**Background**
An operator of pressurised-water reactors must inspect the nozzle welds of its vessels with ultrasound, from inside, while the vessel stays flooded. It needs a tripod manipulator that a crane sets on the open vessel and that carries the probes down to the nozzles. Two machines a year are wanted.

**Goals**
- Scan nozzles of 850 mm bore, at welds 2,000 to 2,500 mm from the vessel's axis and down to 7 m below its flange.
- Reach full depth within 2 minutes, turn to any nozzle within 1 minute, and scan once round a bore within 20 seconds.
- Carry 20 kg at each tool mount, to ISO 9409-1-80-6-M8.
- Know where the probes are even when the structure bends.
- No single failure may drop the moving load. A dead drive must not trap the machine in the vessel. Nothing may come loose and fall in.

**Constraints**
- The vessel's opening is 3,750 mm across. Its flange is level from there out to 4,200 mm.
- Two guide studs stand 2,293 mm from the axis, at 110.4 and 289.6 degrees, and rise 3.5 m above the flange. The sliding bore for them is 190 mm.
- On its storage stand the machine may be 5.2 m high. The crane lifts 3 t.
- It works under 20 m of water, to IP68.
- The supply is 230 V three-phase, 3.2 kW at most, with air at 6 bar over the water pressure.
- The maker builds special machines in its own fabrication and machine shop. Two a year pay for jigs, but not for moulds or dies. A small crew fits each machine by hand.

# The design

## What hangs over the vessel

I allow 1.1 t for everything that moves, an estimate to be weighed: 1,100 × 9.81 = 10.8 kN. A 20 kg tool at 2.9 m loads the mast with 20 × 9.81 × 2.9 = 0.57 kN m. One 110 kg arm, run out 1.1 m alone, adds 1.2 kN m. When the crane lowers the frame over the studs, I allow a tenth of its 2.1 t sideways, or 2 kN. Water at 20 m presses with 2 bar.

## Getting 9 m down from a 5.2 m machine

| Option | Result |
|---|---|
| Pole sections added by hand | Crew work over the pool; misses 2 minutes |
| Telescope, four slides | Tubes of 2,883 mm; machine 5.37 m high: too tall |
| Telescope, five slides | 4.92 m: fits |
| Telescope, six slides | Tubes of 2,130 mm; 4.62 m high: chosen |

Each slide needs its travel plus 625 mm for guides and stops. Five would do. Six leaves more room under the hook, for one more set of guides.

The seven tubes run from 180 × 10 mm to 304 × 3 mm. Long thin tubes are poor slideways, so none slides on its wall. Each inner tube carries three welded keys, 20 mm wide. Two collars in the next tube, 525 mm apart, hold five bronze gibs that straddle the keys. Five gibs take just the five freedoms that a slide must lose, so a twisted key shifts the tube but cannot bind it.

## Holding the load on ropes

A lifting screw would need its own 9 m of length. Two 8 mm ropes wind up in the frame instead, each in two falls, on two drums on one shaft. A rocker carries both dead ends, so the ropes pull alike. Lowering 9 m takes 18 m of rope, or 26.3 turns; the drum has 29, so nearly three stay on.

Either motor brake holds the load alone: 8 N m × 160 × 2 / 0.109 m = 23.5 kN.

## Two arms that cancel each other

One arm would lean the mast whenever it ran out. Two opposed arms scan together, so weight and thrust largely cancel. They lie one above the other, and each is a pair of beams that straddles the 304 mm column with 23 mm to spare on each side. That gives 1,100 mm of stroke inside the opening.

The four beams weigh about 81 kg in aluminium (3,000 mm² × 2,500 mm each); in stainless they would weigh 240 kg, all hung on the mast.

The probes span 793 mm drawn in and 873 mm pushed out. In an 850 mm bore each air slide has used 28.5 of its 40 mm. The gimbal pivots lie 14 and 25 mm under the probe faces, so drag hardly tips them.

## What each axis needs and gets

| Axis | Needs | Drive gives | Structure |
|---|---|---|---|
| Hoist | 10.8 kN | 17 kN, 105 mm/s; capped there | Gearbox key at 95 MPa; for the shaft, see the hoist jam below |
| Slew | An estimated 1,000 kg m² × 0.157 rad/s² = 160 N m, plus friction | 1,600 N m, 9°/s | Pinion tooth about 97 MPa, twice that at peak |
| Arm | About 1.1 kN: shoe loads of an estimated 4.3 kN in all, at friction 0.25 | 1.6 kN, 94 mm/s | Two racks share it; drive key at 202 MPa at peak |
| Roll | 2 × 90 N × 0.3 × 0.425 m = 23 N m | 100 N m, 30°/s | Spindle key at 153 MPa at peak |

Ball bearings carry the drum shaft and slew pinion (6210), and the arms' pinion shafts and the spindles (6005). A four-point slewing bearing carries the carriage. A floating dog lets it pass a full turn and stops it at 195 degrees each way.

The controller runs either the hoist or the other five drives, never both. All six together would take 3.0 kW at their shafts and the 24 V circuits 0.14 kW, which leaves 0.06 kW of the supply for losses. The hoist alone leaves 3.2 − 2.0 − 0.14 = 1.06 kW. At an estimated 75% from supply to shaft it loses 2.0 / 0.75 − 2.0 = 0.67 kW.

## Keeping water out, or letting it through

Legs, ring, mast and winch housing flood and drain. Motors and arm encoders sit in cans with O-rings; lip seals rated for 5 bar guard the shafts. The hoist and slew cans are also purged with air. The junction box lid is 16 mm thick: over its 340 mm span, 2 bar gives about 32 MPa.

## Materials and processes for two a year

| Pieces | Material | Process and what it asks |
|---|---|---|
| Pedestals, legs, ring, hub | 304 | Laser-cut plate, sawn or rolled tube, bought elbows; jig-welded, joined by flanges |
| Mast tubes, keys, collars | 304 | Sawn, milled, turned; plug-welded; the fits are the keys' width and the gibs' seats |
| Gibs | Phosphor bronze | Milled from flat bar |
| Drums, shaft | 304 | Turned barrels; ground bar |
| Deck | 304 | Laser; bearing seat and pinion bores milled in one set-up, nothing welded on |
| Carriage plates, beams, head trusses | 6061-T6 | Laser and router; sawn extruded tube |
| Racks, pinions | 420 | Cut or hobbed, hardened |
| Cans | 6061-T6; roll cans 304 | Sawn tube, bored at the mouth |
| Shoes, liners, sheaves, sleds | Acetal | Milled or turned |
| Mast buffers | EPDM | Laser |

Shims in steps of 0.1 mm take up the errors of the weldments. Gear motors, bearings, seals, ropes, load pins, air slides, probes and cameras are bought.

## Cables that follow 9 m of stroke

One umbilical feeds the carriage. Parked, its slack hangs behind a leg. Over the vessel the crew lets it go, and it hangs as one loop under the carriage that feeds up on the way down. The left head's probe cable comes separately from a leg, where its spare 9 m hang in a hank until the mast goes down. The slew drive's hose and lead lie in an octagonal tray. The heads' motor and valve leads and air hoses run inside the beams and unplug at the heads; hoses and probe leads pass through the hollow roll spindles.

## Building and servicing it

Stand the pedestals, posts and legs, then add hub, ring and guide bushes. Lift the winch under the hub. Nest the mast tubes, bolt on deck, bearing and carriage, and screw the whole under the winch. The hoist drive goes in with the winch, and the slew drive with the mast. Slide in the arms with their heads, then fit the arm drives and junction box, reeve the ropes and lay the cables. The hub roof comes off to let the hoist motor out. Screws are set with thread locker.

## Check against the brief

| Target | Verdict |
|---|---|
| 850 mm nozzles | Met: probes span 793 to 873 mm |
| Welds at 2,000 to 2,500 mm | Met: probe pairs centre from 1,693 to 2,793 mm |
| 7 m below the flange | Met: head axis reaches 8.13 m |
| Times | Met at rated speed: 86 s down, 40 s round the vessel, 12 s round a bore |
| 20 kg, ISO mount | Flange met: six M8 on an 80 mm circle, 50 mm recess; load to be tested |
| Probe position | To be tested |
| No dropped load | **Missed**: one brake may fail, but hoist gearbox, its key, drum shaft, rocker, trunnion and slewing bearing are single (steps 1, 2 and 4). If one rope fails, the other's sheave pulls the deck with 10.8 kN: 161 MPa before the jolt, which is to be worked out, then tested |
| Dead drive | **Missed** for the rolls (step 3); arm recovery, and craning the machine out with hoist or slew dead, to be tested |
| Nothing loose | To be tested |
| 3,750 mm opening | Metal met: 1,829 mm radius, 46 mm clear. Leads behind the left arm come within about 5 mm, less than the 8 mm off centre that the landing face allows: they must be clipped closer to the beam's end |
| Landing face | Not shown: centred, the feet lie between 3,766 and 4,048 mm, 8 mm from the face's inner edge; the buyer must give the studs' diameter, for their play in the bores |
| Guide studs | Met: 190 mm bores at the given places |
| 5.2 m high | Met: 4.62 m |
| 3 t crane | Met by estimate: 2.1 t, to be weighed |
| 20 m, IP68 | To be tested |
| 3.2 kW | Met by estimate: 2.67 + 0.14 = 2.81 kW with the hoist at full load and the other drives locked; to be measured |
| Air at 6 bar | Met: the slides are rated 90 N at 6 bar, against their return springs |
| Two a year | No moulds or dies in the shop; supply of the mast and beam tubes in these sizes, and of the umbilical's moulded boot and grip, to be confirmed |

What this layout leaves open:

- **A limber mast.** At full depth it bends an estimated 0.11 mm for each newton of side force. An inclinometer reads the lean and the probes' places are corrected by it; the error that remains must be worked out.
- **A hoist jam at full depth.** The amplifier caps the hoist at its rated 17 kN, so each rope pulls at most 4.25 kN, 292 mm outside the shaft bearing. That bends the 50 mm shaft to about 115 MPa at the gearbox's keyway; the motor's own peak of 34 kN would bend it to 230 MPa, past the yield of 304. Each sheave pulls the deck with 8.5 kN, 80 mm outside the bearing's screws. There the deck is 13 mm thick, and 190 mm of the sheave foot's width is left between the screw holes: 8,500 × 80 / (190 × 13² / 6) = 127 MPa, where the peak would pass the yield too. Load pins must trip first, at 125% of the load. What the rotor's run-on adds in a sudden jam must be worked out, above all near the top, where the ropes are short and stiff, and then tested.
- **Heads that share space.** In the last 180 mm of stroke a head lies between the other arm's beams and must stand upright. A pole tool is to wind in a dead arm, but its brake slips only at about 120 N m, which puts the drive key at 253 MPa: key and shaft must be checked for that. No hand drive turns a dead roll (step 3). If it stopped off upright, its head stays out and will not pass the opening.
- **No hard stop on the rolls.** Encoder and resolver alone keep their range. Either a stop is added, or it must be shown that an overrun harms no hose or lead.
- **Slewing near the legs.** The carriage turns all round only when it is lowered 450 mm with its arms in. The slew drive needs an interlock for this, not specified yet.
- **No full-stroke test on the stand.** The floor is in the way, so the buyer must be asked for a pit or a vessel.

Next steps, none of them in the model that follows yet; all hold up its release:

1. Give each drum an outer bearing and its own brake that catches the whole load; the jolt is still to be worked out.
2. Hang each dead end from the winch flange by a second, slack link, in case the rocker or its trunnion breaks. The anchors swing through 26 degrees, so the slack that the link needs, and the jolt when it is taken up, are still to be worked out.
3. Give each roll a hand drive for the pole tool; that costs a seal. It has to turn the motor's side: at the spindle the brake slips only at 0.5 N m × 500 = 250 N m, past the drive's peak of 200 N m. How its shaft enters the can, and stands still while the motor runs, is still to be worked out.
4. Fix a catch ring to the column, close under the slew plate, in case the slewing bearing comes apart; its strength and gap are open.

design.py (build123d, millimetres) builds the pieces and their assembly, and ends with product, the parts list, where each made piece names the folder of its shop programs. Its other words: bodies: what moves as one, the first standing still; joins: how the copies of a body hold; joints: a tree, each at 0 in the pose drawn; stops: copies that meet at the end of a range; couples: gears, screws, belts and cables; followers: pushed along until they touch; springs: their two ends; cables: drawn only; order: each copy with the way it comes from, and how far; show: about six seconds of the product at work; yearly: how many are made in a year; spec: the ratings, loads, sizes and flows of such a product; drives: what moves each axis; tools: tool points with their payload. Part 1 of 6:

FILE: design.py
"""Tripod manipulator that scans a flooded reactor pressure vessel with ultrasonic probes."""

import math
from contextlib import contextmanager

from build123d import *


# Pedestals and posts
LEG_R, LEG_ANGLES = 1950, (200, 320, 80)
PEDESTAL_H, PEDESTAL_W, PEDESTAL_WALL = 850, 250, 3
PEDESTAL_PLATE_W, PEDESTAL_PLATE_T = 360, 10
PEDESTAL_OPENING, PEDESTAL_DRAIN = 230, (230, 120)
FOOT_L, FOOT_T, FOOT_SCREWS = 330, 20, [(0, -148), (0, 148)]
POST_DEPTH, POST_W, POST_BAR, POST_WALL, POST_TOP = 120, 230, 40, 3, 1465
POST_SIDE_Y = (POST_W - POST_BAR) / 2
POST_H, RUNG_L = POST_TOP - PEDESTAL_H - FOOT_T, POST_W - 2 * POST_BAR
RUNG_HEIGHTS = (1200, POST_TOP - POST_BAR / 2)
POST_GUSSET_W, POST_GUSSET_H, RIB_T = 55, 190, 10
POST_WINDOW = (180, 130, 40)  # floods the leg
VENT_D = 6  # lets the purge gas out

# Legs
LEG_D, UPPER_D, PIPE_WALL, ELBOW_WALL = 219, 273, 3, 4
FLANGE_D, FLANGE_T, FLANGE_PCD, FLANGE_BORE, FLANGE_FLAT = 300, 20, 262, 210, 120
SLEEVE_Z, SLEEVE_L = POST_TOP + 2 * FLANGE_T, 395
LEG_Z = SLEEVE_Z + SLEEVE_L + 2 * FLANGE_T
KNEE_Z, TOP_Z, ELBOW_R, SLOPE, REDUCER_L = 3090, 4010, 381, 45, 178
UPPER_R = LEG_R - (UPPER_D - LEG_D) / 2
SLOPE_RISE = TOP_Z - KNEE_Z - ELBOW_R
SLOPE_L = SLOPE_RISE / math.sin(math.radians(SLOPE))
SHOULDER_R = UPPER_R - ELBOW_R - SLOPE_RISE
ELBOW_BACK = ELBOW_R + UPPER_D / 2
HUB_FLANGE_D, HUB_FLANGE_T, HUB_FLANGE_PCD, HUB_FLANGE_BORE = 480, 15, 420, 264
GUSSET_L, GUSSET_H, GUSSET_TIP, GUSSET_CAP_W = 540, 85, 10, 70
LUG_T, LUG_ANGLE, LUG_SPREAD, LUG_H, LUG_HOLE = 15, 68, 12, 88, 30
BRACKET_T, RIB_TIP, RIB_KNEE_ANGLE, RIB_ALONG = 15, 200, 28, 250
SOCKET_AT, SOCKET_PILOT, SOCKET_PCD, SOCKET_L, LEG_VENT_D, LEG_VENT_AT = (-165, 68), 50, 80, 70, 25, 420
EARTH_AT = (-100, 105)
WELD_FIT = 0.3  # of a plate that is pushed over a tube

# Ring and guide bushes
RING_R, RING_Z, RING_D, RING_WALL = 1990, 3560, 114.3, 2.6
RING_FLANGE_D, RING_FLANGE_PCD = 230, 180
RING_DRAIN_D, RING_DRAIN_ANGLES = 10, (75, 255)  # a vent and a drain in the flange at each end of an arc
RING_SHIFT = (BRACKET_T / 2 + FLANGE_T) / math.sin(math.radians(60))
ARC_R = RING_R - RING_SHIFT / 2
RAIL_W, RAIL_H, RAIL_WALL, RAIL_ARC = 40, 50, 2, 117
BUSH_PLACES = ((260, 30), (140, -30))  # middle of the ring's arc, and the angle from there
BUSH_D, BUSH_BORE, BUSH_H, BUSH_FLAT = 320, 250, 265, 144
LINER_BORE, LINER_LIP_D, LINER_LIP, LINER_RIM = 190, 272, 15, 22
LINER_SCREW_ANGLE, LINER_SCREW_HEIGHTS, LINER_COUNTERBORE = -62, (-100, 0, 100), (30, 14)
SADDLE_W, SADDLE_H, SADDLE_T, SADDLE_GROOVE = 200, 250, 80, 30
SADDLE_X, SADDLE_GROOVE_H = RING_D / 2 + RAIL_W - SADDLE_GROOVE, RAIL_H + 0.4
SADDLE_SCREW_Z, BUSH_SCREW_Y, CLAMP_Y, CLAMP_T, CLAMP_GAP = 95, 45, 80, 20, 1

# Rack for the reference block, on the right leg
REF_ANGLE, REF_X, REF_L, REF_W, REF_T = -67.5, 245, 170, 150, 10
REF_FLOOR_Z, REF_HOOP_Z, REF_TOP_Z, REF_COLLAR_Z, REF_COLLAR_D = 1455, 1660, 1985, 2285, 240
REF_H = REF_TOP_Z - REF_FLOOR_Z - REF_T
REF_RODS, REF_POSTS, REF_BAR, REF_ROD, REF_PIPE = [(195, -45), (195, 45)], (130, 126), (30, 8), (40, 2), (88.9, 4)

# Hub
HUB_FACE, HUB_FACE_W, HUB_WALL = 250, 530, 12
HUB_Z, HUB_H, HUB_PLATE_T, HUB_BRIM = 3690, 635, 15, 15
ROOF_Z = HUB_Z + HUB_H + HUB_PLATE_T
HUB_CORNER_HOLES = [(x, z) for x in (-25, 25) for z in (-165, 285)]
HUB_PORT, HUB_OPENING, ROOF_RIB = 360, (220, 280), (335, 100, 12)
EYE_W, EYE_H, EYE_HOLE_Z, EYE_HOLE, EYE_CHEEK_D = 190, 260, 175, 60, 110

# Winch, drawn with x toward the left leg
WINCH_X0, WINCH_X1, WINCH_W, WINCH_WALL = -170, 300, 330, 10
WINCH_Z, WINCH_TOP, WINCH_FLOOR_T, WINCH_END_T = 3240, HUB_Z - 2 * HUB_PLATE_T, 20, 8
WINCH_DRAIN_L, WINCH_DRAIN_W = 150, 25  # a channel under the gearbox, which drains the housing into the mast and vents the mast
DRUM_Z, DRUM_D, DRUM_WALL, DRUM_Y, DRUM_L, DRUM_DISC_T = 3400, 210, 5, 200, 290, 15
DRUM_INNER_D, DRUM_OUTER_D, DRUM_SHAFT_D = 254, 270, 50
DRUM_FACE_D, DRUM_RIM_T, DRUM_VENT_D, DRUM_VENT_PCD, DRUM_VENTS = 220, 12, 10, 176, 8
DRUM_END = DRUM_Y + DRUM_L + 2 * DRUM_DISC_T
DRUM_KEY, GEARBOX_KEY, DRUM_KEYWAY, DRUM_HUB_L = (14, 9, 70), (14, 9, 125), 3.8, 80  # DIN 6885
DRUM_KEY_Y = DRUM_Y + DRUM_HUB_L / 2
CARTRIDGE_D, CARTRIDGE_PCD, CARTRIDGE_SPIGOT, CARTRIDGE_SEAT = 165, 142, 100, -2
DRUM_BEARING, DRUM_SEAL, CARTRIDGE_LAND, SPACER_CORD, SPACER_GROOVE = (50, 90, 20), (60, 90, 10), -8, 2, (53.2, 2.7)
HOIST_FEET, HOIST_FOOT_T = [(x, y) for x in (-60, 70) for y in (-115, 115)], 22
ROPE_D, ROPE_TURNS, ROPE_PITCH = 8, 29, 8.6  # nearly three turns stay on the drum at full depth
GROOVE_DEPTH, GROOVE_FLOOR, GROOVE_RELIEF = 2.3, 3.3, 13
GROOVE_START, DRUM_CREST_D = DRUM_L - (ROPE_TURNS + 2) * ROPE_PITCH, DRUM_D + 2 * GROOVE_DEPTH
ROPE_HOLE, ROPE_HOLE_Z, ROPE_BALL, DRUM_DRAIN_X, FERRULE_L, EYE_L, KEEPER_DROP = 9, DRUM_L - 2 * ROPE_PITCH, 18, 70, 40, 310, 86
ROPE_R = (DRUM_D + ROPE_D) / 2
ROPE_SEAT = DRUM_D / 2 - DRUM_WALL - math.sqrt(ROPE_BALL**2 - ROPE_HOLE**2) / 2 - 0.1  # middle of the ball that holds the rope's end
ANCHOR_X, ANCHOR_Y, ANCHOR_Z, ANCHOR_DROP, ANCHOR_R, ANCHOR_LEAN = 465, 210, 3630, 180, 95, 26
ANCHOR_T, THIMBLE_T, EAR_T, EAR_GAP, WINCH_NOSE = 15, 24, 15, 19, 310
ROCKER_X, ROCKER_T, ROCKER_BOSS_D, ROCKER_BOSS_L, ROCKER_SWING, ROCKER_STOP_Y = 360, 20, 75, 90, 5, (100, 150)
ROCKER_BUSH, LINK_BUSH = (50, 55, 32.5, 65), (20, 23, 16.5, 30)  # bore, outside, length, flange
TRUNNION_D, TRUNNION_X, LOAD_PIN_HEAD, LOAD_PIN_FLAG, LEAD_HOLE_Z = 60, 200, (32, 30), (30, 6), 3500
TOP_SWITCH_AT, TOP_SWITCH_D, TOP_SWITCH_GAP = (180, 0), 18, 17
SHEAVE_R, SHEAVE_W, SHEAVE_Y, SHEAVE_Z, SHEAVE_PIN_D, CHEEK_R, CHEEK_T = 73, 30, 265, 2780, 25, 85, 10
SHEAVE_GROOVE_R, SHEAVE_FLARE, SHEAVE_FOOT, SHEAVE_FOOT_SCREWS = 4.3, 45, (230, 80, 12), (200, 50)
SHEAVE_X = SHEAVE_R - ROPE_R

# Telescopic mast
MAST_TUBES, MAST_WALLS, MAST_ANGLE = (180, 204, 224, 244, 264, 284, 304), (10, 5, 3, 3, 3, 3, 3), 255
HOIST_TRAVEL, OVERTRAVEL = 9000, 15  # the stops lie so far beyond each end of the working stroke
STAGE_TRAVEL = (HOIST_TRAVEL + 2 * OVERTRAVEL) / (len(MAST_TUBES) - 1)
MAST_HEAD_D, MAST_HEAD_T, MAST_SCREW_SQUARE, MAST_PLUG_PCD, MAST_PLUG_T = 400, 20, 250, 116, 30
MAST_HEAD_Z = WINCH_Z - WINCH_FLOOR_T - MAST_HEAD_T
BUFFER_T, COLUMN_Z, MAST_FOOT_H, MAST_FOOT_PCD = 5, 1000, 50, 220
FOOT_DRAINS, FOOT_DRAIN_W, FOOT_DRAIN_WEB = 6, 12, 3  # slots in the foot's buffer
MAST_TOP, STAGE_Z = MAST_HEAD_Z - BUFFER_T - OVERTRAVEL, COLUMN_Z + MAST_FOOT_H
MAST_KEY_W, MAST_KEY_T, MAST_KEY_ANGLES, MAST_KEY_NOSE, MAST_KEY_WELD = 20, 4, (0, 120, 240), (15, 2), 9
MAST_STOP_H, MAST_STOP_ANGLES = 30, (60, 180, 300)
COLLAR_H, COLLAR_KEYWAY, COLLAR_CLEAR, COLLAR_WELD, COLLAR_WELD_PITCH = 70, 25, 1.5, 14, 36
GIB_D, GIB_SEAT_PLAY, GIB_KEY_PLAY, GIB_FLOAT, GIB_WEB, GIB_REBATE = 40, 0.04, 0.05, 1, 1.2, 1.4
GIB_L, GIB_W, GIB_BACK_L, GIB_CORNER_R = 48, 24, 30, 1.6
HOSE_ANGLES, HOSE_Z = (-10, 10), 22
COLUMN_RING_D, COLUMN_RING_Z, STRIP_W, STRIP_T, FINGER_H = 390, 3135, 60, 6, 75
CAGE_D, CAGE_BORE, CAGE_H, CAGE_T, CAGE_BAR_W, CAGE_BAR_R, CAGE_BARS, CAGE_HOOP_Z = 440, 330, 400, 6, 50, 205, 8, 1110

# Slew unit
DECK_D, DECK_Z, DECK_T, SKIRT_H, SKIRT_T = 770, 2550, 15, 60, 3
DECK_TOP = DECK_Z + DECK_T
DECK_BORE, DECK_FLANGE_D, DECK_FLANGE_T, DECK_LOBE_R, DECK_LOBE_HALF, DECK_LOBE_SCREWS = 306, 354, 15, 205, 17, (3, 8, 13)
SKIRT_LUG, SKIRT_LUG_R, SKIRT_LUGS, SKIRT_LUG_ANGLE = (28, 30, 6), 366, 6, 51
SLEW_MODULE, SLEW_TEETH, SLEW_PINION_TEETH = 4, 140, 20
SLEW_CENTRES = SLEW_MODULE * (SLEW_TEETH + SLEW_PINION_TEETH) / 2
SLEW_BORE, SLEW_RACE_D, SLEW_RING_H, SLEW_HEIGHT, SLEW_SEAT = 330, 430, 50, 60, 2
SLEW_RING_Z = DECK_Z + SLEW_SEAT - SLEW_HEIGHT
SLEW_INNER_PCD, SLEW_OUTER_PCD, SLEW_SCREWS = 375, 490, 16
SLEW_MOTOR_ANGLE, SLEW_ENCODER_ANGLE, SLEW_RANGE, SLEW_STOP_AT = 9, 333, 190, 195
SLEW_STOP_R, SLEW_STOP_HALF, SLEW_STOP_T, DOG_HALF, DOG_T, DOG_TAB_HALF, DOG_NOTCH = (168, 203), 16, 20, 20, 10, 10, (228, 12, 11)
DOG_SWING = SLEW_STOP_AT - 180 + SLEW_STOP_HALF + DOG_HALF
SLEW_BASE_D, SLEW_BASE_T, SLEW_BASE_PCD, SLEW_BASE_SPIGOT = 256, 25, 238, 100
SLEW_PINION_Z, SLEW_PINION_W, SLEW_SHAFT_D, SLEW_KEYWAY, SLEW_SEAL, SLEW_BEARING_Z = SLEW_RING_Z + 2, 46, 40, (12, 3.3), (50, 72, 8), 4
SLEW_ENCODER_SPIGOT, SLEW_ENCODER_PCD = 92, 106
SLEW_TOP_CAN_D, SLEW_TOP_CAN_WALL, SLEW_TOP_CAN_L, SLEW_LID_T, SLEW_GLAND_PCD = 180, 5, 210, 20, 110
DEPTH_ENCODER_AT, DEPTH_ENCODER_FEET = (255, 20), [(0, -120), (0, 120)]
TRAY_AF, TRAY_WALL_H, TRAY_WALL_T, TRAY_SLOTS, TRAY_SLOT_PITCH = 1020, 80, 3, 7, 42
CARRIAGE_TOP, SLEW_PLATE_T, SPACER_D, SPACER_WALL = 2385, 15, 530, 40
SPACER_H = SLEW_RING_Z - CARRIAGE_TOP - SLEW_PLATE_T

# Carriage
SIDE_Y, SIDE_T = 270, 20
SIDE_OUT = SIDE_Y + SIDE_T
SIDE_HALF_L, NECK_HALF_L, NECK_Z, SHOULDER_Z = 800, 450, 2262, 2015
SIDE_BOTTOM = [(-SIDE_HALF_L, 1510), (-420, 1510), (-420, 1460), (70, 1460), (210, 1320)]
LOBE_AT, LOBE_R, TIE_D = (940, 1365), 90, 50
TOP_SCREWS_X, SLING_HOLES = (-380, -190, 0, 190, 380), [(-245, 2335), (245, 2335)]
SIDE_POCKETS, SIDE_POCKET_DEPTH = [((-45, 1710), (500, 340)), ((40, 2110), (410, 340))], 13  # on the inside
HOSE_CLAMP_AT, HOSE_CLAMP, HOSE_PITCH = (458, 1845), (70, 30, 30), 40
END_WALL_X, END_WALL_Z, END_WALL_SCREWS_Z = 425, 2005, (2030, 2215, 2340)
END_WALL_POCKET, END_WALL_POCKET_Z = (440, 230), 240  # on the inside
GROMMET_X, GROMMET_Z, GROMMET_HOLE, GROMMET_D, GROMMET_T, GROMMET_BORE, GROMMET_PCD = 370, 2115, 80, 150, 8, 72, 124
CABLE_SLOT_AT, CABLE_SLOT = (130, 2320), (110, 50)
CLIP_HOLES = [(x, z) for x in (-310, -277, -244) for z in (1652, 1670)] + [(-725, 1705), (-180, 1710), (-230, 1500), (255, 1660), (280, 1660)]
SHOE_L, SHOE_H, SHOE_T, SHOE_PLAY, SHOE_SCREWS, SHOE_PLACES = 160, 170, 23, 0.3, (110, 70), (420, -580)
SHOE_MOUTH, SHOE_SINK, SHIM_T = 100, 0.8, 1
BOOM_X, BOOM_Z, BOOM_L, BOOM_PCD = 590, 2080, 200, 110
SHELF_L, SHELF_W, SHELF_T, LAMP_X, CAMERA_X, CAMERA_SCREW_Y = 310, 140, 10, -65, 80, 15
LAMP_LEAD = (LAMP_X - 25, 28)
COMB_AT, COMB_W, COMB_H, COMB_T, COMB_SCREWS = (-505, 2285), 280, 190, 8, [(120, -45), (120, 45)]
SWITCH_AT, SWITCH_SCREWS = (680, 1625), [(0, -30), (0, 30)]
SWITCH_NOSE, SWITCH_NOSE_D, STAY_AT = (16, -20), 12, (-65, 1500)

# Umbilical guides
GUIDE_AT, GUIDE_D, GUIDE_WALL, GUIDE_L, GUIDE_BORE, GUIDE_LIP = (300, -1000, 1525), 200, 5, 150, 70, 20
GUIDE_ARM_H, GUIDE_ARM_T, GUIDE_FOOT, GUIDE_FOOT_SCREWS, GUIDE_PIN_Z = 100, 6, (140, 160, 12), (90, 130), 55
GUIDE_ARM_L = -GUIDE_AT[1] - SIDE_OUT - GUIDE_FOOT[2]
CABLE_BUSH_L, CABLE_BUSH_PLAY, GUIDE_SCREW_ANGLE = 40, 2, 195
HANGER_X, HANGER_Y, HANGER_W, STRAP_L = 840, -550, 100, 260

# Junction box and its board
BOX_AT, BOX_W, BOX_H, BOX_DEPTH, BOX_WALL, BOX_PLATE_T = (40, 2020), 430, 380, 148, 20, 16  # for 3 bar outside
LID_SCREW_IN, SEAL_IN, SEAL_CORD, SEAL_GROOVE, BOX_SEAL_R = 6, 14.5, 4, (5, 3.2), 9
BOOT_D, BOOT_L, UMBILICAL_D = 64, 90, 50
GRIP_D, GRIP_L, GRIP_Z = 90, 120, 1850
BOX_EARS, BOX_GLANDS_X, BOX_GLAND_DEPTH, LID_SCREW_PITCH = (462, 220), [-165 + 66 * k for k in range(6)], 89, (70, 66)
BOX_REAR_GLAND, TILT_AT, TILT_SCREWS = (132, 52), (-150, 70), [(0, -30), (0, 30)]
BOARD_L, BOARD_W, BOARD_T, BOARD_HOLES, BOARD_Y, STANDOFF_H = 160, 100, 1.6, [(x, y) for x in (-75, 0, 75) for y in (-45, 45)], 70, 12
TERMINAL_Y, TERMINAL_H, TERMINAL_SCREWS, LEAK_PROBE_AT, BOX_EARTH_AT = -70, 48, [(-140, 0), (140, 0)], (-175, -146), (170, 10)

# Arms, drawn with x outward and z toward the racks
UPPER_ARM_Z, LOWER_ARM_Z, HEAD_Z, LOWER_ARM_IN = 1780, 1570, 1720, 140
BEAM_H, BEAM_W, BEAM_WALL, BEAM_Y, BEAM_REAR, BEAM_FRONT = 200, 70, 6, 210, -1310, 1190
BEAM_L, BEAM_CABLE_X, BEAM_CABLE_HOLE, BEAM_END_HOLE_Z = BEAM_FRONT - BEAM_REAR, -940, 25, 20
BAR_H, BAR_T, BAR_HOLE = 120, 10, 7  # drawn bar h11; holes ISO 273 coarse, for the long row of screws
BAR_SPACER_H, BAR_SPACER_T = 96, 5
BAR_FACE = BAR_SPACER_T + BAR_T
SHOE_FLOOR = SIDE_Y - BEAM_Y - BEAM_W / 2 - BAR_FACE - SHOE_PLAY / 2 - SHIM_T
BAR_SCREWS_X = [-1200 + 110 * k for k in range(20)] + [1070, 1150]
ARM_IN, ARM_OUT, STOP_W, STOP_T, STOP_SCREW_Z = 500, 600, 30, 8, 35
STOPS_X = (SHOE_PLACES[0] + SHOE_L / 2 + ARM_IN + STOP_W / 2, SHOE_PLACES[1] - SHOE_L / 2 - ARM_OUT - STOP_W / 2)
ARM_MODULE, ARM_PINION_TEETH, RACK_TEETH, RACK_X, RACK_W, RACK_PITCH_H = 2, 30, 183, 60, 20, 20
RACK_PITCH, PINION_R = math.pi * ARM_MODULE, ARM_MODULE * ARM_PINION_TEETH / 2
RACK_SCREWS_X = [k * RACK_PITCH for k in range(7, RACK_TEETH, 42)]
PINION_X, PINION_UP, PINION_HUB_D, PINION_HUB_L = 680, BEAM_H / 2 + SHIM_T + RACK_PITCH_H + PINION_R, 46, 20
BACKLASH, QUENCH_R = 0.15, 0.6  # inside corners of hardened pieces are round
CROSS_T, CROSS_LOBE_R, COUPLING_PCD, COUPLING_SPIGOT = 20, 95, 130, 80

# Arm drives
SHAFT_D, JOURNAL_D, STUB_D, STUB_KEY, SHAFT_PLAY = 30, 25, 20, (6, 6, 25), 0.04
SMALL_BEARING, SMALL_SEAL = (25, 47, 12), (30, 47, 7)
BASE_D, BASE_T, BASE_PCD, BASE_SPIGOT, BASE_SEAT = 165, 30, 148, 70, -4
STUB_FROM, STUB_TO, STUB_KEY_Z = 20, 95, 78
BASE_Y, SHAFT_FLOAT, HEXAGON = SIDE_OUT + SHIM_T, 0.2, (46, 50)
ARM_ENCODER_D, ARM_ENCODER_L = 58, 66

# Sealed cans: outside, bore, length
CAN_SPIGOT_L, CAN_SCREW_Z, CAN_RING_Z, CAN_CORD, CAN_LID_T, GLAND_THREAD = 28, 6.5, 20, 3, 8, 20
CAN_RELIEF, CAN_RELIEF_L = 2, 12  # the mouth is wider than the O-ring, so the screw holes pass it without touching
GLAND_L, GLAND_STUB, PLUG_L, PLUG_STUB, ROLL_GLAND_Z, SPOT_FACE, HOIST_GLAND_PCD = 30, 7, 45, 12, 48, (28, 2), 120
CANS = {"Hoist": (170, 160, 410), "Slew": (220, 210, 380), "Arm": (130, 120, 315), "Encoder": (130, 120, 105), "Roll": (110, 100, 150)}

# Servo motors: diameter and length of motor, brake and resolver, then the shaft and its reach into the gearbox
MOTORS = {"Hoist": (130, 190, 110, 55, 70, 35, 19, 154), "Slew": (80, 115, 76, 35, 52, 28, 14, 38),
          "Arm": (60, 90, 56, 29, 46, 22, 11, 38), "Roll": (44, 60, 44, 25, 37, 18, 8, 87)}
RATIOS = {"Hoist": 160, "Slew": 280, "Arm": 100, "Roll": 500}
BRAKES = {"Hoist": 2, "Slew": 1, "Arm": 1, "Roll": 1}
MOTOR_LEADS = {"Hoist": 13, "Slew": 8, "Arm": 5, "Roll": 4}  # inside the cans; the hoist's has four cores of 2.5 mm2, like its feed
HOIST_GEARBOX_W, HOIST_NECK_Z, ROLL_NECK_Z = 180, 200, 110
SLEW_GEARBOX_L, SLEW_GEARBOX_PCD, ARM_GEARBOX_L, ARM_GEARBOX_PCD, GEARBOX_FLANGE_T = 230, 168, 105, 94, 10

# Heads, drawn with x outward from the cross head
COUPLING_L, TRUSS_END, TRUSS_W, TRUSS_H, TRUSS_T, TRUSS_BAYS, TRUSS_WEB = 110, 980, 130, 150, 6, 7, 16
BULKHEAD_X, BULKHEAD_T, ROLL_BOX_L, ROLL_BOX_W, ROLL_SCREW_SQUARE, ROLL_RANGE, ROLL_ROOM = 777, 10, 104, 100, 68, 190, 180
TRUSS_TOP_END, PROBE_CABLE_X, PROBE_CABLE_HOLE = 630, 240, 44
HOUSING_L, HOUSING_D, HOUSING_SPIGOT, HOUSING_FLANGE_D, HOUSING_FLANGE_T = 200, 70, 68, 114, 12
ROLL_RECESS, ROLL_ENCODER, SPINDLE_CAP_L, SPINDLE_SEAL = (65, 10), (52, 16), 28, (25, 47, 7)
SPINDLE_X, SPINDLE_BORE, SPINDLE_KEY, COLLAR_L = 635, 13, (8, 5, 63), 17  # low key of DIN 6885-3
TOOL_X, TOOL_D, TOOL_T, TOOL_PCD, TOOL_RECESS = 1053, 100, 15, 80, (50, 6)  # ISO 9409-1-80-6-M8
PROBE_BAR_L, PROBE_BAR_W, PROBE_BAR_T, BAR_END_SCREW_Y = 510, 60, 20, 16
SLIDE_IN, SLIDE_BODY, SLIDE_SCREWS, SLIDE_STROKE, SLIDE_ROD_X = 70, (70, 50, 100), (52, 34), 40, 20
SLIDE_BRACKET_T, SLIDE_TABLE, SLIDE_TABLE_TOP = 12, (56, 64), 25
PROBE_FACE, ROLL_PIVOT, PITCH_PIVOT, STOP_ARM, GIMBAL_TILT = 141.5, 14, 25, 18, 10  # the pivots lie so far under the face
YOKE_W, YOKE_T, YOKE_FLOOR, YOKE_SCREW_Y, FORK_PLAY = 76, 20, 10, 20, 0.3
BLOCK_W, GIMBAL_TOP, ROLL_PIN, PITCH_PIN = 58, 6, (6, 32), (8, 75)
SLED_L, SLED_W, SLED_T, SLED_LUG_T = 150, 40, 10, 6.2
SPRING_D, SPRING_WIRE, SPRING_COILS, SPRING_FREE, SPRING_PIN_D, SPRING_HOLE = 8, 1, 27, 40, 4, 12  # 16 N as fitted
PROBE_X, PROBE_HEAD, PROBE_NECK, PROBE_SCREW_X, PROBE_RAMP = 50, (66, 50, 36), 18, 14, (20, 16)
SLED_TOP = PROBE_HEAD[2] + PROBE_NECK  # under the face
VALVE_BOX_X, VALVE_BOX, VALVE_WALL, VALVE_FLOOR, VALVE_LID_T = 510, (300, 110, 70), 20, 20, 8
VALVE_HANGERS, VALVE_SCREWS, VALVE_GLAND_Y = [(-60, 0), (60, 0)], [(-30, -18), (30, 18)], 18

# Fasteners: head diameter, hexagon key, clearance hole and pitch of each thread
THREADS = {3: (5.5, 2.5, 3.4, 0.5), 4: (7, 3, 4.5, 0.7), 5: (8.5, 4, 5.5, 0.8), 6: (10, 5, 6.6, 1), 8: (13, 6, 9, 1.25),
           10: (16, 8, 11, 1.5), 12: (18, 10, 13.5, 1.75), 16: (24, 14, 17.5, 2), 20: (30, 17, 21, 2.5)}
CLEAR = {d: row[2] for d, row in THREADS.items()}
SUNK_HEAD = 2.24  # ISO 10642: head diameter over thread
LEAD_IN, RUNNING, SEAT_GRIP, COVER_INSIDE_R = 0.8, 0.1, 0.02, 12

LOW, HIGH = (Align.CENTER, Align.CENTER, Align.MIN), (Align.CENTER, Align.CENTER, Align.MAX)
UP, DOWN, PLUS_X, MINUS_X, PLUS_Y, MINUS_Y = (0, 0, 1), (0, 0, -1), (1, 0, 0), (-1, 0, 0), (0, 1, 0), (0, -1, 0)
FLIP = Rot(180, 0, 0)


def at_angle(radius, angle):
    return radius * math.cos(math.radians(angle)), radius * math.sin(math.radians(angle))


def pitch_circle(d, count, start=0):
    return [at_angle(d / 2, start + 360 * k / count) for k in range(count)]


def corners(length, width):
    return [(x * length / 2, y * width / 2) for x in (-1, 1) for y in (-1, 1)]


def shifted(spots, by):
    return [(x + by[0], y + by[1]) for x, y in spots]


def turned_by(spots, angle):
    c, s = at_angle(1, angle)
    return [(x * c - y * s, x * s + y * c) for x, y in spots]


def facing(point, normal):
    return Plane(point, z_dir=normal).location


def level(spots, z, normal=UP):
    return [facing((x, y, z), normal) for x, y in spots]


def radial(radius, z, angles):
    return [facing((*at_angle(radius, a), z), (*at_angle(1, a), 0)) for a in angles]


def along_x(x=0, y=0, z=0):
    """Stands a piece across x: its x is y, its y is z."""
    return Plane((x, y, z), x_dir=PLUS_Y, z_dir=PLUS_X).location


def along_y(x=0, y=0, z=0):
    """Stands a piece across y: its x is x, its y is z, and its thickness runs to -y."""
    return Plane((x, y, z), x_dir=PLUS_X, z_dir=MINUS_Y).location


def holes(d, spots=((0, 0),)):
    with Locations(*spots):
        Cylinder(d / 2, 1000, mode=Mode.SUBTRACT)


def bores(d, depth, places):
    with Locations(*places):
        Cylinder(d / 2, depth, align=HIGH, mode=Mode.SUBTRACT)


def countersunk(thread, depth, places, below=0):
    """below: how far the head lies under the face."""
    bores(CLEAR[thread], depth, places)
    head = SUNK_HEAD * thread + 2 * below
    with Locations(*places):
        Cone(thread / 2, head / 2, (head - thread) / 2, align=HIGH, mode=Mode.SUBTRACT)


def round_bar(d, z0, z1, mode=Mode.ADD):
    with Locations((0, 0, z0)):
        Cylinder(d / 2, z1 - z0, align=LOW, mode=mode)


def block(size, at=(0, 0, 0), mode=Mode.ADD):
    with Locations(at):
        Box(*size, align=LOW, mode=mode)


def keyway(bore, width, depth, corner_r=0):
    """Through keyway of a hub, toward +x."""
    with BuildSketch() as slot:
        Rectangle(bore / 2 + depth, width, align=(Align.MIN, Align.CENTER))
        if corner_r:
            fillet(slot.vertices(), corner_r)
    extrude(slot.sketch, amount=1000, both=True, mode=Mode.SUBTRACT)


def key_slot(shaft_d, key, z):
    """Slot of DIN 6885 in the +x side of a shaft along z."""
    width, height, length = key
    with BuildSketch(Plane((shaft_d / 2 - key_depth(key), 0, z), x_dir=UP, z_dir=PLUS_X)) as slot:
        SlotOverall(length, width)
    extrude(slot.sketch, amount=height, mode=Mode.SUBTRACT)


def key_depth(key):
    return {6: 3.5, 8: 3.1, 14: 5.5}[key[0]]


def half_section(*points):
    """Section of a turned piece from (diameter, z) corners; a third number chamfers that corner."""
    flat, outline = [Vector(p[0] / 2, p[1]) for p in points], []
    for k, p in enumerate(points):
        sides = (flat[k - 1], flat[(k + 1) % len(flat)])
        outline += [flat[k] + (q - flat[k]).normalized() * p[2] for q in sides] if len(p) > 2 else [flat[k]]
    return Face(Wire.make_polygon([(p.X, 0, p.Y) for p in outline]))


def ring_groove(bore, z):
    """Corners of a can's spigot that starts at z: the wider step for the screws, then the O-ring's groove."""
    d, root, middle, step = bore - RUNNING, bore - 5, z + CAN_RING_Z, z + CAN_RELIEF_L
    return [(d + CAN_RELIEF, z), (d + CAN_RELIEF, step, 0.5), (d, step), (d, middle - 2), (root, middle - 2), (root, middle + 2), (d, middle + 2), (d, z + CAN_SPIGOT_L, 1.5)]


def can_screws(kind, z=0, spigot=False):
    """Those of the hoist's can face the holes in the four walls round it."""
    return radial((CANS[kind][spigot] + CAN_RELIEF * spigot) / 2, z + CAN_SCREW_Z, (0, 90, 180, 270) if kind == "Hoist" else (30, 150, 270))


def gear_outline(module, teeth):
    """Involute spur gear of 20 degrees, one tooth on +x."""
    pitch_r, pressure = module * teeth / 2, math.radians(20)
    base, tip, root = pitch_r * math.cos(pressure), pitch_r + module, pitch_r - 1.25 * module
    involute = lambda a: math.tan(a) - a
    half = lambda r: math.degrees((math.pi * module - 2 * BACKLASH) / (4 * pitch_r) + involute(pressure) - involute(math.acos(min(1, base / r))))
    start, step, edges = max(base, root), 360 / teeth, []
    neck, spread = min(start, root + 0.6 * module), math.degrees(0.28 * module / root) * (root < start)
    for k in range(teeth):
        point = lambda r, side, n=k: at_angle(r, n * step + side * half(r))
        foot = lambda side, n=k: at_angle(root, n * step + side * (half(root) + spread))
        for side in (-1, 1):
            edges.append(Edge.make_three_point_arc(point(start, side), point((start + tip) / 2, side), point(tip, side)))
            if root < start:
                edges.append(Edge.make_tangent_arc(point(neck, side), -Vector(point(neck, side)), foot(side)))
            if neck < start:
                edges.append(Edge.make_line(point(neck, side), point(start, side)))
        edges.append(Edge.make_three_point_arc(point(tip, -1), at_angle(tip, k * step), point(tip, 1)))
        edges.append(Edge.make_three_point_arc(foot(1), at_angle(root, (k + 0.5) * step), foot(-1, k + 1)))
    return Face(Wire(edges))


def tube(d, wall, length):
    with BuildPart() as part:
        round_bar(d, 0, length)
        round_bar(d - 2 * wall, 0, length, Mode.SUBTRACT)
    return part.part


def box_section(width, height, wall, sharp=False):
    with BuildSketch() as section:
        RectangleRounded(width, height, wall if sharp else 2 * wall)
        if sharp:
            Rectangle(width - 2 * wall, height - 2 * wall, mode=Mode.SUBTRACT)
        else:
            RectangleRounded(width - 2 * wall, height - 2 * wall, wall, mode=Mode.SUBTRACT)
    return section.sketch


def flat(length, width, thickness):
    with BuildPart() as part:
        block((length, width, thickness))
    return part.part


def disc(d, thickness, bore=0, *patterns):
    """Round plate; each pattern is a hole size with its spots."""
    with BuildPart() as part:
        round_bar(d, 0, thickness)
        for size, spots in [(bore, [(0, 0)])] * bool(bore) + list(patterns):
            holes(size, spots)
    return part.part


def spigot_screws(kind, z):
    return can_screws(kind, z, spigot=True)


def sector(inner, outer, half):
    """Part of a ring, about +x."""
    with BuildSketch() as face:
        with BuildLine():
            arcs = [CenterArc((0, 0), r, -half, 2 * half) for r in (inner, outer)]
            for end in (0, 1):
                Line(arcs[0] @ end, arcs[1] @ end)
        make_face()
    return face.sketch


def cut_plate(outline, thickness, *patterns):
    with BuildPart() as part:
        with BuildSketch():
            Polygon(*outline, align=None)
        extrude(amount=thickness, dir=UP)
        for size, spots in patterns:
            holes(size, spots)
    return part.part


# ---- Pedestals, posts and legs

FLANGE_HOLES = pitch_circle(FLANGE_PCD, 8)[1:]  # none at the flat
HUB_FLANGE_HOLES = pitch_circle(HUB_FLANGE_PCD, 12, 15)
RING_HOLES, SOCKET_HOLES = pitch_circle(RING_FLANGE_PCD, 6, 30), pitch_circle(SOCKET_PCD, 3, 90)


def pedestal_plate(opening, *patterns):
    with BuildPart() as plate:
        with BuildSketch():
            RectangleRounded(PEDESTAL_PLATE_W, PEDESTAL_PLATE_W, 10)
            RectangleRounded(*opening, 10, rotation=90, mode=Mode.SUBTRACT)
        extrude(amount=PEDESTAL_PLATE_T)
        for size, spots in patterns:
            holes(size, spots)
    return plate.part


def make_pedestal_base():
    return pedestal_plate((PEDESTAL_OPENING, PEDESTAL_OPENING), (CLEAR[10], FOOT_SCREWS))


def make_pedestal_plate():
    return pedestal_plate(PEDESTAL_DRAIN, (10, FOOT_SCREWS))


def make_pedestal_channel():
    """Two of them, welded edge to edge, make a pedestal's square column."""
    with BuildPart() as channel:
        extrude(box_section(PEDESTAL_W, PEDESTAL_W, PEDESTAL_WALL), amount=PEDESTAL_H - 2 * PEDESTAL_PLATE_T)
        split(bisect_by=Plane.XZ)
    return channel.part


def make_foot():
    with BuildPart() as foot:
        with BuildSketch():
            RectangleRounded(POST_DEPTH + 14, FOOT_L, 8)
        extrude(amount=FOOT_T)
        holes(CLEAR[10], FOOT_SCREWS)
        holes(22, [(0, -POST_SIDE_Y), (0, POST_SIDE_Y)])  # drains
    return foot.part


def make_post_side():
    with BuildPart() as part:
        extrude(box_section(POST_DEPTH, POST_BAR, POST_WALL), amount=POST_H)
    return part.part


def make_post_rung():
    with BuildPart() as part:
        extrude(box_section(POST_DEPTH, POST_BAR, POST_WALL), amount=RUNG_L)
        bores(VENT_D, 2 * POST_WALL, [facing((0, -POST_BAR / 2, RUNG_L / 2), MINUS_Y)])
    return part.part


def make_post_gusset():
    return cut_plate([(0, 0), (-POST_GUSSET_W, 0), (-POST_GUSSET_W, -10), (-10, -POST_GUSSET_H), (0, -POST_GUSSET_H)], RIB_T)


def leg_flange(screw_hole, opening):
    """Cut flat on the side that faces away from the mast."""
    with BuildPart() as flange:
        round_bar(FLANGE_D, 0, FLANGE_T)
        block((FLANGE_D, FLANGE_D, FLANGE_T), (FLANGE_FLAT + FLANGE_D / 2, 0, 0), Mode.SUBTRACT)
        extrude(opening, amount=FLANGE_T, mode=Mode.SUBTRACT)
        holes(screw_hole, FLANGE_HOLES)
    return flange.part


def make_post_head():
    return leg_flange(12, RectangleRounded(*POST_WINDOW))


def make_leg_flange():
    return leg_flange(CLEAR[12], Circle(FLANGE_BORE / 2))


def make_tapped_leg_flange():
    return leg_flange(12, Circle(FLANGE_BORE / 2))


def make_leg_sleeve():
    return tube(LEG_D, PIPE_WALL, SLEEVE_L)


def make_leg_tube():
    return tube(LEG_D, PIPE_WALL, KNEE_Z - REDUCER_L - LEG_Z)


def make_pipe_reducer():
    """Eccentric butt-weld fitting of EN 10253, straight on the +x side."""
    neck, offset = 30, UPPER_R - LEG_R
    with BuildPart() as reducer:
        for wall, mode in ((0, Mode.ADD), (PIPE_WALL, Mode.SUBTRACT)):
            for z, x, d in ((0, 0, LEG_D), (neck, 0, LEG_D), (REDUCER_L - neck, offset, UPPER_D), (REDUCER_L, offset, UPPER_D)):
                with BuildSketch(Plane((x, 0, z))):
                    Circle(d / 2 - wall)
            loft(ruled=True, mode=mode)
    return reducer.part


def make_pipe_elbow():
    with BuildPart() as elbow:
        with BuildSketch():
            Circle(UPPER_D / 2)
            Circle(UPPER_D / 2 - ELBOW_WALL, mode=Mode.SUBTRACT)
        revolve(axis=Axis((-ELBOW_R, 0, 0), MINUS_Y), revolution_arc=SLOPE)
    return elbow.part


def make_slope_tube():
    with BuildPart() as part:
        add(tube(UPPER_D, PIPE_WALL, SLOPE_L))
        bores(LEG_VENT_D, 3 * PIPE_WALL, radial(UPPER_D / 2, LEG_VENT_AT, [90]))  # floods the leg, and lets the hoist's cable in
    return part.part


def make_top_tube():
    return tube(UPPER_D, PIPE_WALL, SHOULDER_R - HUB_FACE - HUB_FLANGE_T)


def make_hub_flange():
    return disc(HUB_FLANGE_D, HUB_FLANGE_T, HUB_FLANGE_BORE, (CLEAR[12], HUB_FLANGE_HOLES))


def make_brace_web():
    return cut_plate([(0, 0), (0, -GUSSET_H), (GUSSET_L, -GUSSET_TIP), (GUSSET_L, 0)], RIB_T)


def make_brace_cap():
    return flat(GUSSET_L, GUSSET_CAP_W, RIB_T)


def make_lifting_lug():
    """Drawn about the centre of the elbow that it stands on."""
    with BuildPart() as lug:
        with BuildSketch() as outline:
            Polygon(at_angle(ELBOW_BACK + LUG_H, LUG_ANGLE), at_angle(ELBOW_BACK - 8, LUG_ANGLE + LUG_SPREAD), at_angle(ELBOW_BACK - 8, LUG_ANGLE - LUG_SPREAD), align=None)
            fillet(outline.vertices().sort_by_distance((0, 0, 0))[-1], 34)
            Circle(ELBOW_BACK, mode=Mode.SUBTRACT)
        extrude(amount=LUG_T, dir=UP)
        holes(LUG_HOLE, [at_angle(ELBOW_BACK + 38, LUG_ANGLE)])
    return lug.part


def make_ring_bracket():
    """Drawn about the ring's centre line; its lower edge lies on the leg's back."""
    knee = Vector(UPPER_R - ELBOW_R - RING_R, KNEE_Z - RING_Z)
    heel, waist, bend = (knee + at_angle(ELBOW_BACK, a) for a in (20, 30, SLOPE))
    tail, rim = bend + at_angle(300, 90 + SLOPE), RING_FLANGE_D / 2 + 8
    with BuildPart() as bracket:
        with BuildSketch() as outline:
            with BuildLine():
                ThreePointArc(heel, waist, bend)
                Polyline(bend, tail, (tail.X + 15, rim), (rim, rim), (rim, heel.Y + 40), (rim - 40, heel.Y), heel)
            make_face()
            fillet(outline.vertices().sort_by_distance((rim, rim, 0))[0], rim - 5)
        extrude(amount=BRACKET_T, dir=UP)
        holes(60)
        holes(CLEAR[12], RING_HOLES)
        holes(SOCKET_PILOT, [SOCKET_AT])
        holes(6, shifted(SOCKET_HOLES, SOCKET_AT) + [EARTH_AT])
    return bracket.part


def make_bracket_rib():
    """Drawn about the leg's centre line."""
    with BuildPart() as rib:
        with BuildSketch():
            Polygon((80, BRACKET_T / 2), (RIB_TIP, BRACKET_T / 2), (RIB_TIP, 25), (98, 112), (80, 100), align=None)
            Circle(UPPER_D / 2, mode=Mode.SUBTRACT)
        extrude(amount=RIB_T, dir=UP)
    return rib.part


def reference_collar(reach, rod_hole):
    with BuildPart() as collar:
        with BuildSketch():
            Circle(REF_COLLAR_D / 2)
            with Locations((reach / 2, 0)):
                RectangleRounded(reach, REF_W, 12)
        extrude(amount=REF_T)
        holes(LEG_D + WELD_FIT)
        holes(22, turned_by(FLANGE_HOLES[-2:], -REF_ANGLE))  # ways in for two flange screws
        holes(rod_hole, REF_RODS)
    return collar.part


def make_reference_top():
    return reference_collar(REF_X + REF_L / 2, 20)


def make_reference_collar():
    return reference_collar(REF_RODS[0][0] + 35, 12)


def make_reference_floor():
    with BuildPart() as floor:
        with BuildSketch():
            RectangleRounded(REF_L, REF_W, 12)
        extrude(amount=REF_T)
        holes(40)
    return floor.part


def make_reference_hoop():
    with BuildPart() as hoop:
        block((REF_POSTS[0] + REF_BAR[0], REF_POSTS[1] - REF_BAR[1], REF_T))
        holes(REF_PIPE[0] + WELD_FIT)
    return hoop.part


def make_reference_post():
    return flat(*REF_BAR, REF_H)


def make_reference_rod():
    return tube(*REF_ROD, REF_COLLAR_Z - REF_TOP_Z - REF_T)


def make_reference_pipe():
    return tube(*REF_PIPE, REF_H)


# ---- Ring and guide bushes


def make_ring_arc():
    with BuildPart() as arc:
        with BuildSketch(Plane.XZ), Locations((ARC_R, 0)):
            Circle(RING_D / 2)
            Circle(RING_D / 2 - RING_WALL, mode=Mode.SUBTRACT)
        revolve(axis=Axis.Z, revolution_arc=360 / len(LEG_ANGLES))
    return arc.part


def make_ring_rail():
    with BuildPart() as rail:
        revolve(Plane.XZ * Pos(ARC_R + (RING_D + RAIL_W) / 2, 0) * box_section(RAIL_W, RAIL_H, RAIL_WALL, True), axis=Axis.Z, revolution_arc=RAIL_ARC)
    return rail.part


def ring_flange(screw_hole):
    """Its bore is flush with the tube's, so that the arc runs empty."""
    with BuildPart() as flange:
        add(disc(RING_FLANGE_D, FLANGE_T, round(RING_D - 2 * RING_WALL), (screw_hole, RING_HOLES)))
        bores(RING_DRAIN_D, RING_FLANGE_D / 2, radial(RING_FLANGE_D / 2, FLANGE_T / 2, RING_DRAIN_ANGLES))
    return flange.part


def make_ring_flange():
    return ring_flange(CLEAR[12])


def make_tapped_ring_flange():
    return ring_flange(12)


def liner_screws(d):
    return [place for z in LINER_SCREW_HEIGHTS for place in radial(d / 2, z, [LINER_SCREW_ANGLE])]


def make_guide_bush():
    with BuildPart() as bush:
        Cylinder(BUSH_D / 2, BUSH_H)
        holes(BUSH_BORE)
        block((40, BUSH_D, BUSH_H), (-BUSH_FLAT - 20, 0, -BUSH_H / 2), Mode.SUBTRACT)
        bores(12, 45, [facing((-BUSH_FLAT, y, z), MINUS_X) for y, z in corners(2 * BUSH_SCREW_Y, 2 * SADDLE_SCREW_Z)])
        bores(CLEAR[12], 45, liner_screws(BUSH_D))
        bores(*LINER_COUNTERBORE, liner_screws(BUSH_D))
    return bush.part


def make_guide_liner():
    low, d = -BUSH_H / 2, BUSH_BORE - 0.6
    with BuildPart() as liner:
        revolve(half_section((LINER_BORE, low - LINER_LIP, 18), (LINER_LIP_D, low - LINER_LIP, 2), (LINER_LIP_D, low), (d, low), (d, LINER_RIM - low, 2), (LINER_BORE, LINER_RIM - low, 2)), Axis.Z)
        bores(12, 40, liner_screws(BUSH_BORE))
    return liner.part


def make_bush_saddle():
    with BuildPart() as saddle:
        block((SADDLE_W, SADDLE_H, SADDLE_T))
        block((SADDLE_W, SADDLE_GROOVE_H, SADDLE_GROOVE), mode=Mode.SUBTRACT)
        holes(CLEAR[12], corners(2 * BUSH_SCREW_Y, 2 * SADDLE_SCREW_Z))
        countersunk(10, SADDLE_T, level(corners(2 * CLAMP_Y, 2 * SADDLE_SCREW_Z), SADDLE_T))
    return saddle.part


def make_ring_clamp():
    """Hooks behind the ring; two screws draw it toward the saddle."""
    front, half, jaw_r = SADDLE_X - CLAMP_GAP, SADDLE_H / 2 - 5, RING_D / 2 + 0.5
    seat = math.sqrt((ARC_R - RING_D / 2) ** 2 - (CLAMP_Y + CLAMP_T / 2) ** 2) - ARC_R
    with BuildPart() as clamp:
        with BuildSketch():
            Polygon((front, -half), (front, half), (-50, half), (-105, 65), (-105, -65), (-50, -half), align=None)
            with Locations((seat + 150, 0)):
                SlotOverall(300, 2 * jaw_r, mode=Mode.SUBTRACT)
        extrude(amount=CLAMP_T)
        bores(10, 28, [facing((front, y, CLAMP_T / 2), PLUS_X) for y in (-SADDLE_SCREW_Z, SADDLE_SCREW_Z)])
    return clamp.part


# ---- Hub

HUB_CORNER_ANGLES = (60, 180, 300)
HUB_SCREWS = [spot for a in HUB_CORNER_ANGLES for spot in turned_by([(305, -48), (305, 48)], a)]
HUB_CORNER = turned_by([(HUB_FACE - HUB_WALL, HUB_FACE_W / 2)], -60)[0]  # the weld fills the vee beside a corner strip


def hub_outline(brim):
    half = HUB_FACE_W / 2 + brim * math.tan(math.radians(30))
    return [spot for a in (0, 120, 240) for spot in turned_by([(HUB_FACE + brim, -half), (HUB_FACE + brim, half)], a)]


def make_hub_face():
    with BuildPart() as face:
        block((HUB_FACE_W, HUB_H, HUB_WALL), (0, HUB_Z + HUB_H / 2 - TOP_Z, 0))
        holes(HUB_PORT)
        holes(12, HUB_FLANGE_HOLES)
    return face.part


def make_hub_corner():
    with BuildPart() as strip:
        block((2 * abs(HUB_CORNER[1]), HUB_H, HUB_WALL / 2))
        holes(8, HUB_CORNER_HOLES)
    return strip.part


def hub_frame(brim):
    face, corner = HUB_OPENING
    half = (2 * face - corner) * math.tan(math.radians(30))
    with BuildPart() as frame:
        with BuildSketch():
            Polygon(*hub_outline(brim), align=None)
            Polygon(*[spot for a in HUB_CORNER_ANGLES for spot in turned_by([(corner, -half), (corner, half)], a)], align=None, mode=Mode.SUBTRACT)
        extrude(amount=HUB_PLATE_T)
        holes(12, HUB_SCREWS)
    return frame.part


def make_hub_floor():
    return hub_frame(HUB_BRIM)


def make_hub_top():
    return hub_frame(0)


def make_hub_roof():
    """Comes off to let the hoist's motor out."""
    return cut_plate(hub_outline(HUB_BRIM), HUB_PLATE_T, (40, [(170, 0)]), (CLEAR[12], HUB_SCREWS))


def make_roof_rib():
    """Takes the pull of the lifting eye to a pair of the roof's screws"""
    length, height, thickness = ROOF_RIB
    return cut_plate([(0, 0), (length, 0), (length, 20), (70, height), (0, height)], thickness)

def make_lifting_eye():
    half, corner = EYE_W / 2, 50
    return cut_plate([(-half, 0), (half, 0), (half, EYE_H - corner), (half - corner, EYE_H), (corner - half, EYE_H), (-half, EYE_H - corner)], HUB_PLATE_T, (EYE_HOLE, [(0, EYE_HOLE_Z)]))


def make_eye_cheek():
    return disc(EYE_CHEEK_D, RIB_T, EYE_HOLE)


# ---- Winch

WINCH_MID, WINCH_L, WINCH_H = (WINCH_X0 + WINCH_X1) / 2, WINCH_X1 - WINCH_X0, WINCH_TOP - WINCH_Z
CARTRIDGE_HOLES = pitch_circle(CARTRIDGE_PCD, 4, 45)
MAST_HEAD_HOLES, KEY_HOLE_Z = corners(MAST_SCREW_SQUARE, MAST_SCREW_SQUARE), HOIST_NECK_Z - CAN_SPIGOT_L + CAN_SCREW_Z
DEPTH_WIRE_AT = (DEPTH_ENCODER_AT[0], DEPTH_ENCODER_AT[1] - 40)
ROCKER_HALF, EAR_ROOT = (ROCKER_BOSS_L + ROCKER_BUSH[1] - ROCKER_BUSH[0]) / 2 + 0.2, (-35, 50)
FORK_HALF, LINK_FACE, LOAD_PIN_GRIP = EAR_GAP / 2 + EAR_T, ANCHOR_T - LINK_BUSH[2] / 2, EAR_GAP + 2 * EAR_T + 1


def make_winch_floor():
    with BuildPart() as floor:
        with BuildSketch(), Locations((WINCH_MID, 0)):
            RectangleRounded(WINCH_L + 20, WINCH_W + 20, 10)
        extrude(amount=WINCH_FLOOR_T)
        holes(150)
        with BuildSketch(), Locations((-WINCH_DRAIN_L / 2, 0)):
            SlotOverall(WINCH_DRAIN_L, WINCH_DRAIN_W)
        extrude(amount=WINCH_FLOOR_T, mode=Mode.SUBTRACT)
        holes(12, HOIST_FEET)
        holes(16, MAST_HEAD_HOLES)
        holes(TOP_SWITCH_D, [TOP_SWITCH_AT])
        holes(8, [DEPTH_WIRE_AT])
    return floor.part


def make_gearbox_shim():
    """Brings the gearbox in line with the drum bearings: it is changed in steps of 0.1 at assembly."""
    return cut_plate(shifted([corners(190, 270)[k] for k in (0, 2, 3, 1)], (5, 0)), SHIM_T, (150, [(0, 0)]), (CLEAR[12], HOIST_FEET))


def make_winch_side():
    with BuildPart() as side:
        block((WINCH_L, WINCH_H, WINCH_WALL), (WINCH_MID, WINCH_Z + WINCH_H / 2 - DRUM_Z, 0))
        holes(CARTRIDGE_SPIGOT)
        holes(8, CARTRIDGE_HOLES)
        holes(16, [(0, KEY_HOLE_Z)])  # way in for the can's screw
    return side.part


def make_winch_end():
    """Drawn about the middle of its lower edge."""
    with BuildPart() as end:
        block((WINCH_W - 2 * WINCH_WALL, WINCH_H, WINCH_END_T), (0, WINCH_H / 2, 0))
        holes(16, [(0, DRUM_Z + KEY_HOLE_Z - WINCH_Z)])  # way in for the can's screw
    return end.part


def make_winch_front():
    with BuildPart() as front:
        add(make_winch_end())
        with BuildSketch(), Locations((0, WINCH_H)):
            SlotCenterToCenter(2 * (WINCH_TOP - ANCHOR_Z), TRUNNION_D, rotation=90)
        extrude(amount=WINCH_END_T, mode=Mode.SUBTRACT)
        holes(BEAM_CABLE_HOLE, [(0, LEAD_HOLE_Z - WINCH_Z)])  # way for the load pins' leads
    return front.part


def make_winch_flange():
    with BuildPart() as flange:
        with BuildSketch():
            Polygon(*hub_outline(HUB_BRIM), align=None)
            with Locations((WINCH_NOSE / 2, 0)):
                Rectangle(WINCH_NOSE, WINCH_W + 20)
            with Locations(*[(ROCKER_X - 30, side * sum(ROCKER_STOP_Y) / 2) for side in (-1, 1)]):  # the rocker's stops
                Rectangle(60 + ROCKER_T, ROCKER_STOP_Y[1] - ROCKER_STOP_Y[0])
            with Locations((25, 0)):
                RectangleRounded(340, 290, 20, mode=Mode.SUBTRACT)
        extrude(amount=HUB_PLATE_T)
        holes(CLEAR[12], HUB_SCREWS)
    return flange.part


def make_trunnion():
    """Welded under the winch's flange; the rocker swings on its end."""
    journal, shoulder = ROCKER_BUSH[0] - SHAFT_PLAY, ROCKER_X - ROCKER_HALF - TRUNNION_X
    end = shoulder + 2 * ROCKER_HALF
    with BuildPart() as trunnion:
        revolve(half_section((0, 0), (TRUNNION_D, 0, 1), (TRUNNION_D, shoulder, 0.5), (journal, shoulder), (journal, end, LEAD_IN), (0, end)), Axis.Z)
        bores(12, 32, [Pos(0, 0, end)])
    return trunnion.part


def make_rocker():
    """Balance beam that carries both anchors, so that the two ropes pull alike whatever their lengths."""
    end, (c, s) = ANCHOR_Y + FORK_HALF + 6, at_angle(1, ROCKER_SWING)
    valley = WINCH_TOP - ANCHOR_Z
    seat = valley * c - ROCKER_STOP_Y[1] * s  # meets a stop of the flange at the end of the swing
    half = [(150, -70), (185, EAR_ROOT[0]), (end, EAR_ROOT[0]), (end, EAR_ROOT[1]), (175, EAR_ROOT[1]), (165, seat)]
    with BuildPart() as rocker:
        with BuildSketch():
            Polygon(*half, *[(-y, z) for y, z in reversed(half)], align=None)
            Circle(ROCKER_BOSS_D / 2 + 20)
        extrude(amount=ROCKER_T)
        holes(ROCKER_BOSS_D + WELD_FIT)
    return rocker.part


def make_rocker_boss():
    bore = ROCKER_BUSH[1]
    with BuildPart() as boss:
        revolve(half_section((bore, 0, 1.5), (ROCKER_BOSS_D, 0, 1), (ROCKER_BOSS_D, ROCKER_BOSS_L, 1), (bore, ROCKER_BOSS_L, 1.5)), Axis.Z)
    return boss.part


def make_anchor_ear():
    root, (low, high) = ROCKER_X + ROCKER_T / 2 - ANCHOR_X, EAR_ROOT
    return cut_plate([(root, low), (-40, -55), (15, -55), (50, -25), (50, 25), (20, high), (root, high)], EAR_T, (LINK_BUSH[0], [(0, 0)]), (6, [(-LOAD_PIN_FLAG[0], 0)]))


def make_anchor_link():
    top = 35
    lean = math.degrees(math.asin((ANCHOR_R - top) / ANCHOR_DROP))
    (a, b), (c, d) = at_angle(top, lean), at_angle(ANCHOR_R, lean)
    with BuildPart() as link:
        with BuildSketch():
            with BuildLine():
                ThreePointArc((a, b), (0, top), (-a, b))
                Line((-a, b), (-c, d - ANCHOR_DROP))
                ThreePointArc((-c, d - ANCHOR_DROP), (0, -ANCHOR_DROP - ANCHOR_R), (c, d - ANCHOR_DROP))
                Line((c, d - ANCHOR_DROP), (a, b))
            make_face()
        extrude(amount=ANCHOR_T, dir=UP)
        holes(LINK_BUSH[1])
        holes(16, [(0, -ANCHOR_DROP)])
    return link.part


def grooved_wheel(rope_r, width, bore):
    """Wheel with a flared round groove, whose rope lies at rope_r."""
    d, centre = 2 * (rope_r + ROPE_D), Vector(rope_r - ROPE_D / 2 + SHEAVE_GROOVE_R, width / 2)
    feet = [centre + at_angle(SHEAVE_GROOVE_R, side * (90 + SHEAVE_FLARE / 2)) for side in (-1, 1)]
    rims = [foot + at_angle(2 * ROPE_D, side * SHEAVE_FLARE / 2) for foot, side in zip(feet, (-1, 1))]
    with BuildPart() as wheel:
        revolve(half_section((bore, 0, LEAD_IN), (d, 0, 1), (d, width, 1), (bore, width, LEAD_IN)), Axis.Z)
        with BuildSketch(Plane.XZ):
            with BuildLine():
                ThreePointArc(feet[0], centre - (SHEAVE_GROOVE_R, 0), feet[1])
                Polyline(feet[1], rims[1], rims[0], feet[0])
            make_face()
        revolve(axis=Axis.Z, mode=Mode.SUBTRACT)
    return wheel.part


def make_rope_thimble():
    return grooved_wheel(ANCHOR_R - ROPE_D, THIMBLE_T, CLEAR[16])


def make_sheave():
    return grooved_wheel(SHEAVE_R, SHEAVE_W, SHEAVE_PIN_D + 0.2)


def make_sheave_cheek():
    with BuildPart() as cheek:
        with BuildSketch():
            Circle(CHEEK_R)
            Rectangle(2 * CHEEK_R, SHEAVE_Z - DECK_TOP - SHEAVE_FOOT[2], align=(Align.CENTER, Align.MAX))
        extrude(amount=CHEEK_T)
        holes(SHEAVE_PIN_D)
        holes(6, [(0, -KEEPER_DROP)])  # its pin keeps a slack rope in the groove
    return cheek.part


def make_sheave_foot():
    with BuildPart() as foot:
        with BuildSketch():
            RectangleRounded(*SHEAVE_FOOT[:2], 8)
        extrude(amount=SHEAVE_FOOT[2])
        holes(CLEAR[10], corners(*SHEAVE_FOOT_SCREWS))
    return foot.part
